**Background**

Handling robots and gantries in packing and sheet-metal shops lift cartons, panels, lightly oiled sheet and gently curved parts from above. The work varies in height and slope, and the robot cannot correct for every piece. These users need a bellows vacuum suction pad that fits a plain robot mount. It is middle-priced trade equipment, and 3,000 are needed a year.

**Goals**

- Hold a 7.5 kg load under a horizontal face at -60 kPa, with a factor of 4 on the theoretical suction force.
- Withstand -85 kPa.
- Shorten by at least 15 mm under vacuum, and follow work that slopes up to 10 degrees either way.
- Keep drawing air when work is pulled up inside, and let no hard part touch the work.
- Let a worn suction part be changed from below with one hand key, while the mount stays on the robot.

**Constraints**

- Fit within a circle 95 mm across, and stand no more than 95 mm from robot face to free lip.
- Weigh at most 310 g without the air fitting.
- Mount on a solid M10 x 1.5 stud that projects 10 mm. No air can come through the stud.
- Take an R 1/8 fitting to ISO 7-1, from the side, with up to 7.4 mm of thread entering.
- Work indoors, with oil on some of the work.
- The maker is a machining and rubber-moulding shop. It cuts parallel threads only, and its mould cores are in one piece.

**Design reasoning**

**What the load asks for**

The load weighs 7.5 x 9.81 = 73.6 N. With the factor of 4, the pad must develop 294 N. At 0.06 N/mm² that takes 4,905 mm², a circle of 79 mm. At -85 kPa the same pad pulls about 427 N, and I size the metal for that.

**1. One 80 mm pad**

A suction diameter of 80 gives 5,027 mm² and 301 N. Two pads of 60 would also give the area, but side by side they span 120 mm, over the 95 allowed. One pad of 60 gives only 170 N.

**2. One and a half folds**

A flat cup would be shorter, but it has no stroke to speak of. A second full fold of this shape would add 19 mm, twice the 9.5 between waist and fold. The unit would grow from 85.5 to 104.5 mm. Lowering the port by 5 mm would still leave 99.5, over the limit. So there is one fold, 85.1 across, above a flared lip of 83.

The rim of the fold stands about 15 mm above the rim of the lip. I expect the fold to land there at about 30 N, and the stroke to end at 20 mm and about 90 N. Both forces are estimates, well below the 301 N available. At 10 degrees the lip's rim moves 41.5 x sin 10 = 7.2 mm up on one side and down on the other, so on the high side the fold lands after about 8 mm, and any further stroke must squeeze the rubber there.

**3. Rubber that thins toward the lip**

The pad is nitrile of 50 Shore A, because some of the work is oily. The upper cone is 4 mm thick, the return cone 3 and the waist 3.2. The lip thins from about 2.6 near the waist to 2.0 at the sealing edge. The stiff part therefore carries the head while the lip follows the work.

The pad is pressed and cured in a mould. A one-piece core forms the whole suction side, so no parting line crosses the seal. The price is stripping: the core's widest part, about 75 mm across inside the fold, must come out through the 52 mm throat and stretches it by 45%. Split outer rings release the waist. The mould is cut 2% over for shrinkage.

**4. A steel ring in the roof**

Screw heads would pull through soft rubber, so a flat ring of DC01 steel, 60 across and 2.5 thick, is bonded into the roof. If all 427 N hung at its rim, the lever to the screw circle would be 13 mm. The eight webs between the holes total about 54 mm, so the average bending stress is 6 x 427 x 13 / (54 x 2.5²), about 100 MPa. At 1.5 mm thick it would be about 275 MPa, too much for soft sheet.

The ring is stamped, so one tool gives the blank, the holes and the coined screw mouths. It is tumbled so that no burr cuts the rubber, and phosphated for the bonding agent.

**5. Metal to metal at the screws**

Clamping through rubber would lose tension as the rubber creeps. Four bosses under the plate, 6.8 across and 2 high, therefore pass through pockets in the rubber and stop on the ring. At 1 N m an M4 screw pulls about 1 / (0.2 x 0.004) = 1,250 N, against 107 N of load each. On the boss's 14.3 mm² contact face that is 87 MPa.

The bosses also clock the pad. Their 0.1 mm of side play at a radius of 17 allows about 0.3 degrees, so the screw holes line up by feel.

The screw holes are open to the vacuum, so a half-round bead on a 42.8 circle surrounds them. The plate presses it flush: 0.5 out of 2.5 mm of bead and skin is a 20% squeeze, set by the boss height.

**6. Separate plate and stem**

- A single brass piece is simple, but the plate's 15.6 cm³ would weigh 133 g in brass against 42 g in aluminium. The unit would reach about 365 g.
- A single aluminium piece is light, but the robot and air threads would sit in soft metal, and most of a 45 mm bar would become chips.

So the plate is aluminium 6061-T6 and the stem is nickel-plated brass. They join by M10 x 1 with 10 mm engaged, tightened to 10 N m with thread locker. The stem's thinnest loaded section, the 8.6 mm neck with its 4 mm bore, has 45.5 mm² and carries 427 N at 9.4 MPa. Tightening loads it more: 10 / (0.2 x 0.010) = 5,000 N, or 110 MPa. About half the torque also twists the neck, at 42 MPa of shear; with the vacuum load, that combines to about 140 MPa. In the plate, 427 N at the screw circle bends the 10.3 mm section round the thread to 6 x 427 x 12 / (31.4 x 10.3²), about 9 MPa. An 11 x 1.5 O-ring in a 1.2 mm recess is squeezed 20% and seals the thread.

**7. The port in the stem**

In the 11.5 mm plate, a port with a 10.4 mm mouth would leave 0.55 mm of metal each side. It goes in the stem instead, 15 mm above the plate. The shop cannot cut the taper thread, so the port is parallel Rp 1/8, which takes an R 1/8 fitting with sealant. It has 8 mm of full thread for the fitting's 7.4.

The robot's M10 hole ends above the port. Its flat bottom leaves 1.6 mm to the port's thread; a pointed drill would leave about 0.6.

**8. Air behind the work**

Two circular grooves and a cross, all 3 x 3 mm, are moulded into the roof. The four arms at the centre hole offer 36 mm², against 12.6 mm² in the stem's 4 mm passage. The screw heads are sunk 1 mm inside the roof.

**Making**

- Bellows pad: nitrile, cured in the mould round the primed ring.
- Fixing ring: stamped, tumbled, phosphated.
- Adapter plate: turned from bar; flats, sealing face, bosses and screw threads milled.
- Stem: turned from 21 mm hexagon bar, ported crosswise on the lathe, nickel plated.
- Bought: one O-ring and four ISO 4762 M4 x 8 screws with a locking patch.

There are no cables. The air tube and its fitting belong to the host.

**Assembly and service**

1. Lay the O-ring in the plate's recess and put locker on the stem's thread.
2. Hold the plate by its 37 mm flats and tighten the stem with a 21 mm spanner.
3. Set the pad on the stem's nose and turn it until the bosses drop in.
4. Fit the screws crosswise to 1 N m with a 3 mm key. Their heads reach a radius of 20.5, so they pass straight up the throat, whose radius is 26.
5. Test on a smooth plate at -60 kPa, vent, and see that the pad springs back.

To change a worn pad, undo the four screws and repeat steps 3 to 5, with the stem still on the robot.

**Check against the brief**

- 7.5 kg at -60 kPa, factor 4: met in theory, 301 N against 294.
- -85 kPa: met for the ring (100 MPa against the 140 at which DC01 can yield), the plate (at most 87 against 240) and the screws ((1,250 + 107) / 8.78 = 155 against 640 for class 8.8). The stem's 140 MPa needs half-hard bar, which yields at 170 or more; its drawing must say so. The rubber and its bond are to be tested.
- 15 mm stroke and 10 degrees of slope: to be tested, each by itself and both at once, since the fold lands early on the high side of a slope. Both at once would take 15 + 7.2 = 22.2 mm there, about 7 more than the 15 at which the fold lands. If the test shows that the rubber cannot squeeze that far, the fold must stand about 7 mm higher, which makes the unit about 92.5 mm high.
- Air flow with work inside: the grooves provide the path; to be tested with soft work.
- No hard contact: met for flat work, since the screw heads lie 1 mm inside the roof. Sharply domed work is to be tested.
- Pad change from below with one key: met.
- Envelope: met, 85.1 across and 85.5 high, each within 95.
- Mass: met, 275 g against 310.
- M10 stud: met, 11 mm of full thread for 10.
- R 1/8 fitting from the side: met, with sealant. There is no sealing face for a G 1/8 fitting.
- Oil: met by the choice of nitrile.
- Shop limits: met, with parallel threads and a one-piece core.
- Middle price at 3,000 a year: not costed. The tools, the parts and the outside work (stamping, phosphating, plating) must be priced before release.

I accept three weak spots. The bonded ring may hold the roof back from shrinking, so the collar could come out near 65 mm instead of 64; the pockets are 0.4 mm longer inward to allow for this, and the first pads must be measured. The pad fits only a plate with these bosses. The port points wherever the threads seat, so the tube needs some slack.

design.py (build123d, millimetres) builds the pieces and their assembly, and ends with product, the parts list, where each made piece names the folder of its shop programs. Its other words: bodies: what moves as one, the first standing still; joins: how the copies of a body hold; joints: a tree, each at 0 in the pose drawn; order: each copy with the way it comes from, and how far; show: about six seconds of the product at work; flexes: a piece that bends as the hinge; part_of: the larger machine; in_place: wound, tied or threaded where it sits; yearly: how many are made in a year; spec: the ratings, loads, sizes and flows of such a product; turn: leaves its place by turning; tools: tool points with their payload.

FILE: design.py
"""Heavy-duty bellows vacuum pad, 80 mm, with a side port and a female mount."""
import math

from build123d import *


# Bellows pad, outside
PAD_H = 37
COLLAR_D, COLLAR_EDGE_R, COLLAR_BLEND_R = 64, 1, 3
FOLD_D, FOLD_Z, FOLD_BAND, FOLD_EDGE_R = 85.1, 19, 3, 1.5
CONE_ANGLE = 42
WAIST_D, WAIST_Z, WAIST_BAND, WAIST_R = 58.4, 9.5, 2, 1.5
LIP_D, LIP_EDGE_Z, LIP_BAND, LIP_EDGE_R = 83, 1.1, 0.6, 0.4
BEAD_D, BEAD_R = 42.8, 0.5  # half round; seals round the screws; bead and skin are squeezed 20% under the plate

# Bellows pad, inside: the walls thin from the roof to the lip
SUCTION_D, LIP_LAND, CAVITY_H, CENTRE_HOLE_D = 80, 0.4, 27.5, 8
CENTRE_MOUTH_D = 10.6  # lead-in for the stem's pilot
CONE_WALL, RETURN_WALL = 4, 3
THROAT_D, THROAT_Z, THROAT_R = 52, 7.2, 3
CREASE_R, ROOF_R = 1.2, 2
GROOVE_CIRCLES_D, GROOVE_W, GROOVE_H = (18, 48), 3, 3  # air still flows when the work lies against the roof
FOLD_STROKE, STROKE = 15, 20  # the fold lands on the lip at about 30 N, the waist meets the roof at about 90 N
TILT = 10  # degrees each way

# Pad interface: four ISO 4762 M4 x 8 on a circle of 34, tightened to 1 N m
SCREW_COUNT, SCREW_CIRCLE_D, SCREW_START = 4, 34, 45
SCREW_D, SCREW_PITCH, SCREW_L = 4, 0.7, 8
SCREW_HEAD_D, SCREW_HEAD_H, SCREW_KEY, SCREW_SOCKET_H = 7, 4, 3, 2.2
COUNTERBORE_D, COUNTERBORE_H, COUNTERBORE_LEAD = 8, 5, 0.5  # the heads lie 1 below the roof
SEAT_Z = CAVITY_H + COUNTERBORE_H

# Fixing ring, buried in the pad's roof
RING_D, RING_T, RING_BORE_D = 60, 2.5, 16
KEY_HOLE_D = 7.5  # between the screws and inside the bead; the rubber keys through these
SCREW_HOLE_D, SCREW_HOLE_MOUTH_D = 4.5, 5.1  # ISO 273 medium; the coined mouth leads the screw in and leaves a flat seat for its head

# Four bosses under the plate drop into pockets of the pad and clock it. They stop on the ring: the screws clamp metal to metal
POCKET_W, POCKET_LEAD = 7, 0.3
POCKET_STRETCH = 0.4  # toward the centre, so that the bosses enter however far the roof has shrunk
BOSS_D, BOSS_H, BOSS_LEAD = POCKET_W - 0.2, PAD_H - SEAT_Z - RING_T, 0.3

# Adapter plate
PLATE_D, PLATE_T, PLATE_AF, FLAT_H = 45, 11.5, 37, 10  # two flats
PLATE_CHAMFER, EDGE_BREAK = 1, 0.2
SCREW_THREAD_H, SCREW_TAP_LEAD = 7, 3  # full thread from the boss's face, of which the screw takes 5.5; lead in pitches
SCREW_DRILL_D, SCREW_DRILL_H, SCREW_MOUTH_D = 3.3, 10.5, 4.4  # blind, so that no air passes
SCREW_TAP_H = SCREW_THREAD_H + SCREW_TAP_LEAD * SCREW_PITCH
GLAND_D, GLAND_H, GLAND_LEAD = 14.2, 1.2, 0.3

# Stem
STEM_AF, STEM_H, STEM_CHAMFER_ANGLE, SHOULDER_D = 21, 37, 30, 23.6
STEM_CORNER_R = 0.8  # the drawn bar's own corners
PAST_CORNERS_D = 25  # just over the hexagon's corners
STEM_TURN = 13  # where its thread seats
MOUNT_D, MOUNT_PITCH, MOUNT_MOUTH_D = 10, 1.5, 10.6  # female M10 x 1.5, ISO 261
MOUNT_THREAD_H, MOUNT_TAP_LEAD = 11, 1.5  # full thread; a bottoming tap's lead in pitches
MOUNT_DRILL_D, MOUNT_DRILL_H = 8.5, 15.5  # flat-bottomed, which keeps a wall to the port
MOUNT_TAP_H = MOUNT_THREAD_H + MOUNT_TAP_LEAD * MOUNT_PITCH
SPIGOT_D, SPIGOT_PITCH, SPIGOT_L = 10, 1, PLATE_T  # M10 x 1, engaged over 10, tightened to 10 N m
SPIGOT_DRILL_D, SPIGOT_MOUTH_D = SPIGOT_D - SPIGOT_PITCH, 10.2
NECK_D, NECK_L = 8.6, 1.5  # thread relief
PILOT_D, PILOT_L, PILOT_CHAMFER = 7.8, 4, 0.5  # centres the pad
PASSAGE_D, PASSAGE_H, PASSAGE_MOUTH_D = 4, 29, 4.6
PORT_D, PORT_MINOR_D, PORT_PITCH = 9.728, 8.566, 0.907
PORT_Z, PORT_MOUTH_D = 15, 10.4  # on the rear face
PORT_THREAD_H, PORT_RUN_OUT = 8, 1  # full thread, of which the longest R 1/8 fitting takes 7.4
PORT_DRILL_D, PORT_DRILL_H = 8.5, 12.5  # the threading tool tops the crests to the minor diameter, 8.495 to 8.637
ORING_BORE, ORING_CORD = 11, 1.5  # squeezed 20% between the stem's shoulder and the gland's floor

DRILL_POINT = 140
PLATE_TOP_Z = PAD_H + PLATE_T
HEIGHT = PLATE_TOP_Z + STEM_H
ON_BASE = (Align.CENTER, Align.CENTER, Align.MIN)


def tan(degrees):
    return math.tan(math.radians(degrees))


def point_length(drill_d):
    return drill_d / 2 / tan(DRILL_POINT / 2)


def screw_places():
    return PolarLocations(SCREW_CIRCLE_D / 2, SCREW_COUNT, SCREW_START)


def key_places():
    return PolarLocations(SCREW_CIRCLE_D / 2, SCREW_COUNT, SCREW_START - 180 / SCREW_COUNT)


def pad_outside():
    """Corners (r, z, radius) of the pad's outside, from the collar down to the lip."""
    fold_top, fold_bottom = FOLD_Z + FOLD_BAND / 2, FOLD_Z - FOLD_BAND / 2
    collar_foot = fold_top + (FOLD_D - COLLAR_D) / 2 * tan(CONE_ANGLE)
    return [
        (COLLAR_D / 2, PAD_H, COLLAR_EDGE_R),
        (COLLAR_D / 2, collar_foot, COLLAR_BLEND_R),
        (FOLD_D / 2, fold_top, FOLD_EDGE_R),
        (FOLD_D / 2, fold_bottom, FOLD_EDGE_R),
        (WAIST_D / 2, WAIST_Z + WAIST_BAND / 2, WAIST_R),
        (WAIST_D / 2, WAIST_Z - WAIST_BAND / 2, WAIST_R),
        (LIP_D / 2, LIP_EDGE_Z + LIP_BAND / 2, LIP_EDGE_R),
        (LIP_D / 2, LIP_EDGE_Z - LIP_BAND / 2, LIP_EDGE_R),
        (SUCTION_D / 2 + LIP_LAND, 0, 0),
    ]


def pad_inside():
    """Corners (r, z, radius) of the suction cavity, from the lip up to the roof."""
    cone_slope = tan(CONE_ANGLE)
    return_slope = (FOLD_Z - FOLD_BAND / 2 - WAIST_Z - WAIST_BAND / 2) / ((FOLD_D - WAIST_D) / 2)
    # Heights at which the two inner cones would reach the fold's outside
    cone_z = FOLD_Z + FOLD_BAND / 2 - CONE_WALL * math.hypot(1, cone_slope)
    return_z = FOLD_Z - FOLD_BAND / 2 + RETURN_WALL * math.hypot(1, return_slope)
    crease_depth = (return_z - cone_z) / (cone_slope + return_slope)
    return [
        (SUCTION_D / 2, 0, 0),
        (THROAT_D / 2, THROAT_Z, THROAT_R),
        (THROAT_D / 2, return_z - (FOLD_D - THROAT_D) / 2 * return_slope, THROAT_R),
        (FOLD_D / 2 - crease_depth, cone_z + crease_depth * cone_slope, CREASE_R),
        (FOLD_D / 2 - (CAVITY_H - cone_z) / cone_slope, CAVITY_H, ROOF_R),
    ]


def half_section(corners):
    """A section to revolve about Z, through corners (r, z) or (r, z, radius)."""
    with BuildSketch() as section:
        with BuildLine():
            Polyline([corner[:2] for corner in corners], close=True)
        make_face()
        for r, z, *radius in corners:
            if any(radius):
                fillet(section.vertices().sort_by_distance((r, z, 0))[0], radius[0])
    return Plane.XZ * section.sketch


def tapped_hole(d, depth, drill_d, drill_depth, mouth_d, flat=False):
    """A blind tapped hole down from the origin: countersink, thread with its run-out, tap drill and its point."""
    with BuildPart() as hole:
        revolve(half_section([
            (0, 0), (mouth_d / 2, 0), (d / 2, (d - mouth_d) / 2), (d / 2, -depth), (drill_d / 2, -depth),
            (drill_d / 2, -drill_depth), (0, -drill_depth - (0 if flat else point_length(drill_d))),
        ]), Axis.Z)
    return hole.part


def pocket_outlines():
    with BuildSketch() as outlines:
        with screw_places():
            with Locations((-POCKET_STRETCH / 2, 0)):
                SlotCenterToCenter(POCKET_STRETCH, POCKET_W)
    return outlines.sketch


def make_fixing_ring():
    """The origin is the middle of the underside, on which the screws' heads bear."""
    with BuildPart() as ring:
        with BuildSketch():
            Circle(RING_D / 2)
            Circle(RING_BORE_D / 2, mode=Mode.SUBTRACT)
            with key_places():
                Circle(KEY_HOLE_D / 2, mode=Mode.SUBTRACT)
        extrude(amount=RING_T)
        with Locations(-Plane.XY):
            with screw_places():
                CounterSinkHole(SCREW_HOLE_D / 2, SCREW_HOLE_MOUTH_D / 2, RING_T, counter_sink_angle=90)
    return ring.part


def make_bellows_pad():
    """The origin is the middle of the ring's underside: the rubber shrinks toward it."""
    ring, pockets = make_fixing_ring(), pocket_outlines()
    top, roof = Plane.XY.offset(PAD_H - SEAT_Z), Plane.XY.offset(CAVITY_H - SEAT_Z)
    wall = Pos(0, 0, -SEAT_Z) * half_section([
        (CENTRE_MOUTH_D / 2, PAD_H), *pad_outside(), *pad_inside(),
        (CENTRE_HOLE_D / 2, CAVITY_H), (CENTRE_HOLE_D / 2, PAD_H - (CENTRE_MOUTH_D - CENTRE_HOLE_D) / 2),
    ])
    with BuildPart() as pad:
        revolve(wall, Axis.Z)
        # Pockets for the plate's bosses, and the sealing bead round them
        extrude(top * pockets, amount=-BOSS_H, mode=Mode.SUBTRACT)
        chamfer(pad.edges(Select.LAST).group_by(Axis.Z)[-1], POCKET_LEAD)
        with Locations(top):
            Torus(BEAD_D / 2, BEAD_R)
        # Counterbores for the screws' heads
        with Locations(-roof):
            with screw_places():
                CounterSinkHole(COUNTERBORE_D / 2, COUNTERBORE_D / 2 + COUNTERBORE_LEAD, COUNTERBORE_H, counter_sink_angle=90)
        # Air grooves: two circles, and a cross between the screws
        with BuildSketch(roof):
            for circle_d in sorted(GROOVE_CIRCLES_D, reverse=True):
                Circle((circle_d + GROOVE_W) / 2)
                Circle((circle_d - GROOVE_W) / 2, mode=Mode.SUBTRACT)
            Rectangle(max(GROOVE_CIRCLES_D), GROOVE_W)
            Rectangle(GROOVE_W, max(GROOVE_CIRCLES_D))
        extrude(amount=GROOVE_H, mode=Mode.SUBTRACT)
        # Room for the ring, whose screw holes stay bare
        add(ring, mode=Mode.SUBTRACT)
        with screw_places():
            Cylinder(SCREW_HOLE_MOUTH_D / 2, RING_T, align=ON_BASE, mode=Mode.SUBTRACT)
    return pad.part


def make_adapter_plate():
    gland_z = PLATE_T - GLAND_H
    mouth = (SPIGOT_MOUTH_D - SPIGOT_D) / 2
    body = half_section([
        (SPIGOT_MOUTH_D / 2, 0), (PLATE_D / 2 - EDGE_BREAK, 0), (PLATE_D / 2, EDGE_BREAK),
        (PLATE_D / 2, PLATE_T - PLATE_CHAMFER), (PLATE_D / 2 - PLATE_CHAMFER, PLATE_T),
        (GLAND_D / 2 + GLAND_LEAD, PLATE_T), (GLAND_D / 2, PLATE_T - GLAND_LEAD), (GLAND_D / 2, gland_z),
        (SPIGOT_MOUTH_D / 2, gland_z), (SPIGOT_D / 2, gland_z - mouth), (SPIGOT_D / 2, mouth),
    ])
    screw_hole = tapped_hole(SCREW_D, SCREW_TAP_H, SCREW_DRILL_D, SCREW_DRILL_H, SCREW_MOUTH_D)
    with BuildPart() as plate:
        revolve(body, Axis.Z)
        # Spanner flats
        with BuildSketch(Plane.XY.offset(PLATE_T)):
            Rectangle(PLATE_D, PLATE_D)
            Rectangle(PLATE_D, PLATE_AF, mode=Mode.SUBTRACT)
        extrude(amount=-FLAT_H, mode=Mode.SUBTRACT)
        # Bosses, each with its blind thread
        with BuildSketch():
            with screw_places():
                Circle(BOSS_D / 2)
        extrude(amount=-BOSS_H)
        chamfer(plate.edges().group_by(Axis.Z)[0], BOSS_LEAD)
        with Locations((0, 0, -BOSS_H)):
            with screw_places():
                add(screw_hole, rotation=(180, 0, 0), mode=Mode.SUBTRACT)
    return plate.part


def make_stem():
    """The origin is the middle of the shoulder that seats on the plate."""
    tip_z = -SPIGOT_L - PILOT_L
    turned = half_section([
        (0, STEM_H), (STEM_AF / 2, STEM_H),
        (PAST_CORNERS_D / 2, STEM_H - (PAST_CORNERS_D - STEM_AF) / 2 * tan(STEM_CHAMFER_ANGLE)),
        (PAST_CORNERS_D / 2, (PAST_CORNERS_D - SHOULDER_D) / 2), (SHOULDER_D / 2, 0),
        (NECK_D / 2, 0), (NECK_D / 2, -NECK_L), (SPIGOT_D / 2, -NECK_L), (SPIGOT_D / 2, -SPIGOT_L),
        (PILOT_D / 2, -SPIGOT_L - (SPIGOT_D - PILOT_D) / 2), (PILOT_D / 2, tip_z + PILOT_CHAMFER),
        (PILOT_D / 2 - PILOT_CHAMFER, tip_z), (0, tip_z),
    ])
    passage = half_section([
        (0, tip_z), (PASSAGE_MOUTH_D / 2, tip_z), (PASSAGE_D / 2, tip_z + (PASSAGE_MOUTH_D - PASSAGE_D) / 2),
        (PASSAGE_D / 2, tip_z + PASSAGE_H), (0, tip_z + PASSAGE_H + point_length(PASSAGE_D)),
    ])
    mount = tapped_hole(MOUNT_D, MOUNT_TAP_H, MOUNT_DRILL_D, MOUNT_DRILL_H, MOUNT_MOUTH_D, flat=True)
    port = tapped_hole(PORT_D, PORT_THREAD_H + PORT_RUN_OUT, PORT_DRILL_D, PORT_DRILL_H, PORT_MOUTH_D)
    with BuildPart() as stem:
        with BuildSketch(Plane.XY.offset(tip_z)) as bar:
            RegularPolygon(STEM_AF / 2, 6, major_radius=False)
            fillet(bar.vertices(), STEM_CORNER_R)
        extrude(amount=STEM_H - tip_z)
        revolve(turned, Axis.Z, mode=Mode.INTERSECT)
        revolve(passage, Axis.Z, mode=Mode.SUBTRACT)
        with Locations((0, 0, STEM_H)):
            add(mount, mode=Mode.SUBTRACT)
        with Locations((0, STEM_AF / 2, PORT_Z)):
            add(port, rotation=(-90, 0, 0), mode=Mode.SUBTRACT)
    return stem.part


def make_o_ring():
    with BuildPart() as o_ring:
        Torus((ORING_BORE + ORING_CORD) / 2, ORING_CORD / 2)
    return o_ring.part


def make_screw():
    with BuildPart() as screw:
        Cylinder(SCREW_HEAD_D / 2, SCREW_HEAD_H, align=ON_BASE)
        with BuildSketch():
            Circle(SCREW_D / 2)
        extrude(amount=-SCREW_L)
        rims = screw.edges().filter_by(GeomType.CIRCLE).sort_by(Axis.Z)
        chamfer([rims[0], rims[-1]], SCREW_D / 10)
        with BuildSketch(Plane.XY.offset(SCREW_HEAD_H)):
            RegularPolygon(SCREW_KEY / 2, 6, major_radius=False)
        extrude(amount=-SCREW_SOCKET_H, mode=Mode.SUBTRACT)
    return screw.part


if __name__ == "__main__":
    screw = make_screw()
    assembly = Compound(children=[
        Location((0, 0, SEAT_Z)) * make_bellows_pad(),  # Bellows pad-1
        Location((0, 0, SEAT_Z)) * make_fixing_ring(),  # Fixing ring-1
        Location((0, 0, PAD_H)) * make_adapter_plate(),  # Adapter plate-1
        Location((0, 0, PLATE_TOP_Z), (0, 0, STEM_TURN)) * make_stem(),  # Stem-1
        Location((0, 0, PLATE_TOP_Z - GLAND_H / 2)) * make_o_ring(),  # O-ring-1
        *[place * Location((0, 0, SEAT_Z), (180, 0, 0)) * screw for place in screw_places()],  # Screw
    ])

SCREWS = [f"Screw-{n + 1}" for n in range(SCREW_COUNT)]
PORT_MOUTH = list(Vector(0, STEM_AF / 2 - 1, PLATE_TOP_Z + PORT_Z).rotate(Axis.Z, STEM_TURN))

# Rating: 50.24 cm2 at -60 kPa holds 301 N in theory; with a factor of 4 that is a load of 7.5 kg. At -85 kPa it is 427 N.
# The host supplies vacuum and blow-off at the port; nothing is driven or electric.
product = {
    "name": "Bellows vacuum pad, 80 mm, side port Rp 1/8, mount M10",
    "yearly": 3000,
    "part_of": "handling robot",
    "pieces": {
        "Bellows pad": {"folder": "bellows_pad", "material": "rubber NBR", "finish": "black rubber"},
        "Fixing ring": {"folder": "fixing_ring", "material": "steel DC01", "finish": "phosphated steel"},
        "Adapter plate": {"folder": "adapter_plate", "material": "aluminium 6061-T6", "finish": "aluminium",
                          "threads": [{"male": False, "d": SPIGOT_D, "pitch": SPIGOT_PITCH, "from": [0, 0, PLATE_T - GLAND_H], "to": [0, 0, 0]}]},
        "Stem": {"folder": "stem", "material": "brass C360", "finish": "nickel",
                 "threads": [{"male": True, "d": SPIGOT_D, "pitch": SPIGOT_PITCH, "from": [0, 0, -NECK_L], "to": [0, 0, -SPIGOT_L]}]},
        "O-ring": {"bought": f"ORING {ORING_BORE}x{ORING_CORD}", "material": "rubber NBR"},
        "Screw": {"bought": f"ISO4762 M{SCREW_D}x{SCREW_L}", "finish": "zinc steel"},  # with a locking patch that a key undoes
    },
    "bodies": {"lip": ["Bellows pad-1"], "head": ["Fixing ring-1", "Adapter plate-1", "Stem-1", "O-ring-1", *SCREWS]},
    "joins": [
        ["Bellows pad-1", "Fixing ring-1", "overmould"],
        ["Stem-1", "Adapter plate-1", "glue"],  # anaerobic locker in the thread, which carries the load
    ],
    "joints": [{"name": "bellows", "type": "turn-slide", "on": "lip", "moves": "head", "at": [0, 0, WAIST_Z], "axis": [0, 0, -1], "about": [0, 1, 0],
                "range": {"slide": [0, STROKE], "turn": [-TILT, TILT]}, "flexes": "Bellows pad-1"}],
    "order": [
        {"group": "pad", "steps": [{"put": ["Fixing ring-1"]}, {"put": ["Bellows pad-1"], "in_place": "poured"}]},
        {"put": ["Adapter plate-1"]},
        {"put": ["O-ring-1"], "from": [0, 0, 1], "travel": 10},
        {"put": ["Stem-1"], "from": [0, 0, 1], "travel": 20},
        {"put": ["@pad"], "from": [0, 0, -1], "travel": 20},
        {"put": SCREWS, "from": [0, 0, -1], "travel": 45},
    ],
    "show": [
        {"move": {"bellows.turn": TILT}, "seconds": 0.8},
        {"move": {"bellows.turn": -TILT}, "seconds": 1.2},
        {"move": {"bellows.turn": 0, "bellows.slide": 3}, "seconds": 0.8},
        {"move": {"bellows.slide": FOLD_STROKE}, "seconds": 1.2},
        {"move": {"bellows.slide": FOLD_STROKE}, "seconds": 0.8},
        {"move": {"bellows.slide": 0}, "seconds": 1.2},
    ],
    "tools": [{"on": "Bellows pad-1", "at": [0, 0, 0], "payload_kg": 7.5}],
    "spec": {
        "size": [FOLD_D, FOLD_D, HEIGHT], "grams": 275,
        "mates": [["Stem-1", "M10"], ["Stem-1", "Rp1/8"]],
        "loads": [{"on": "Stem-1", "newtons": 427, "way": [0, 0, 1]}],
        "flows": [{"of": "air", "bar": -0.85, "in": [0, 0, WAIST_Z], "out": PORT_MOUTH, "bore": PASSAGE_D}],
    },
}
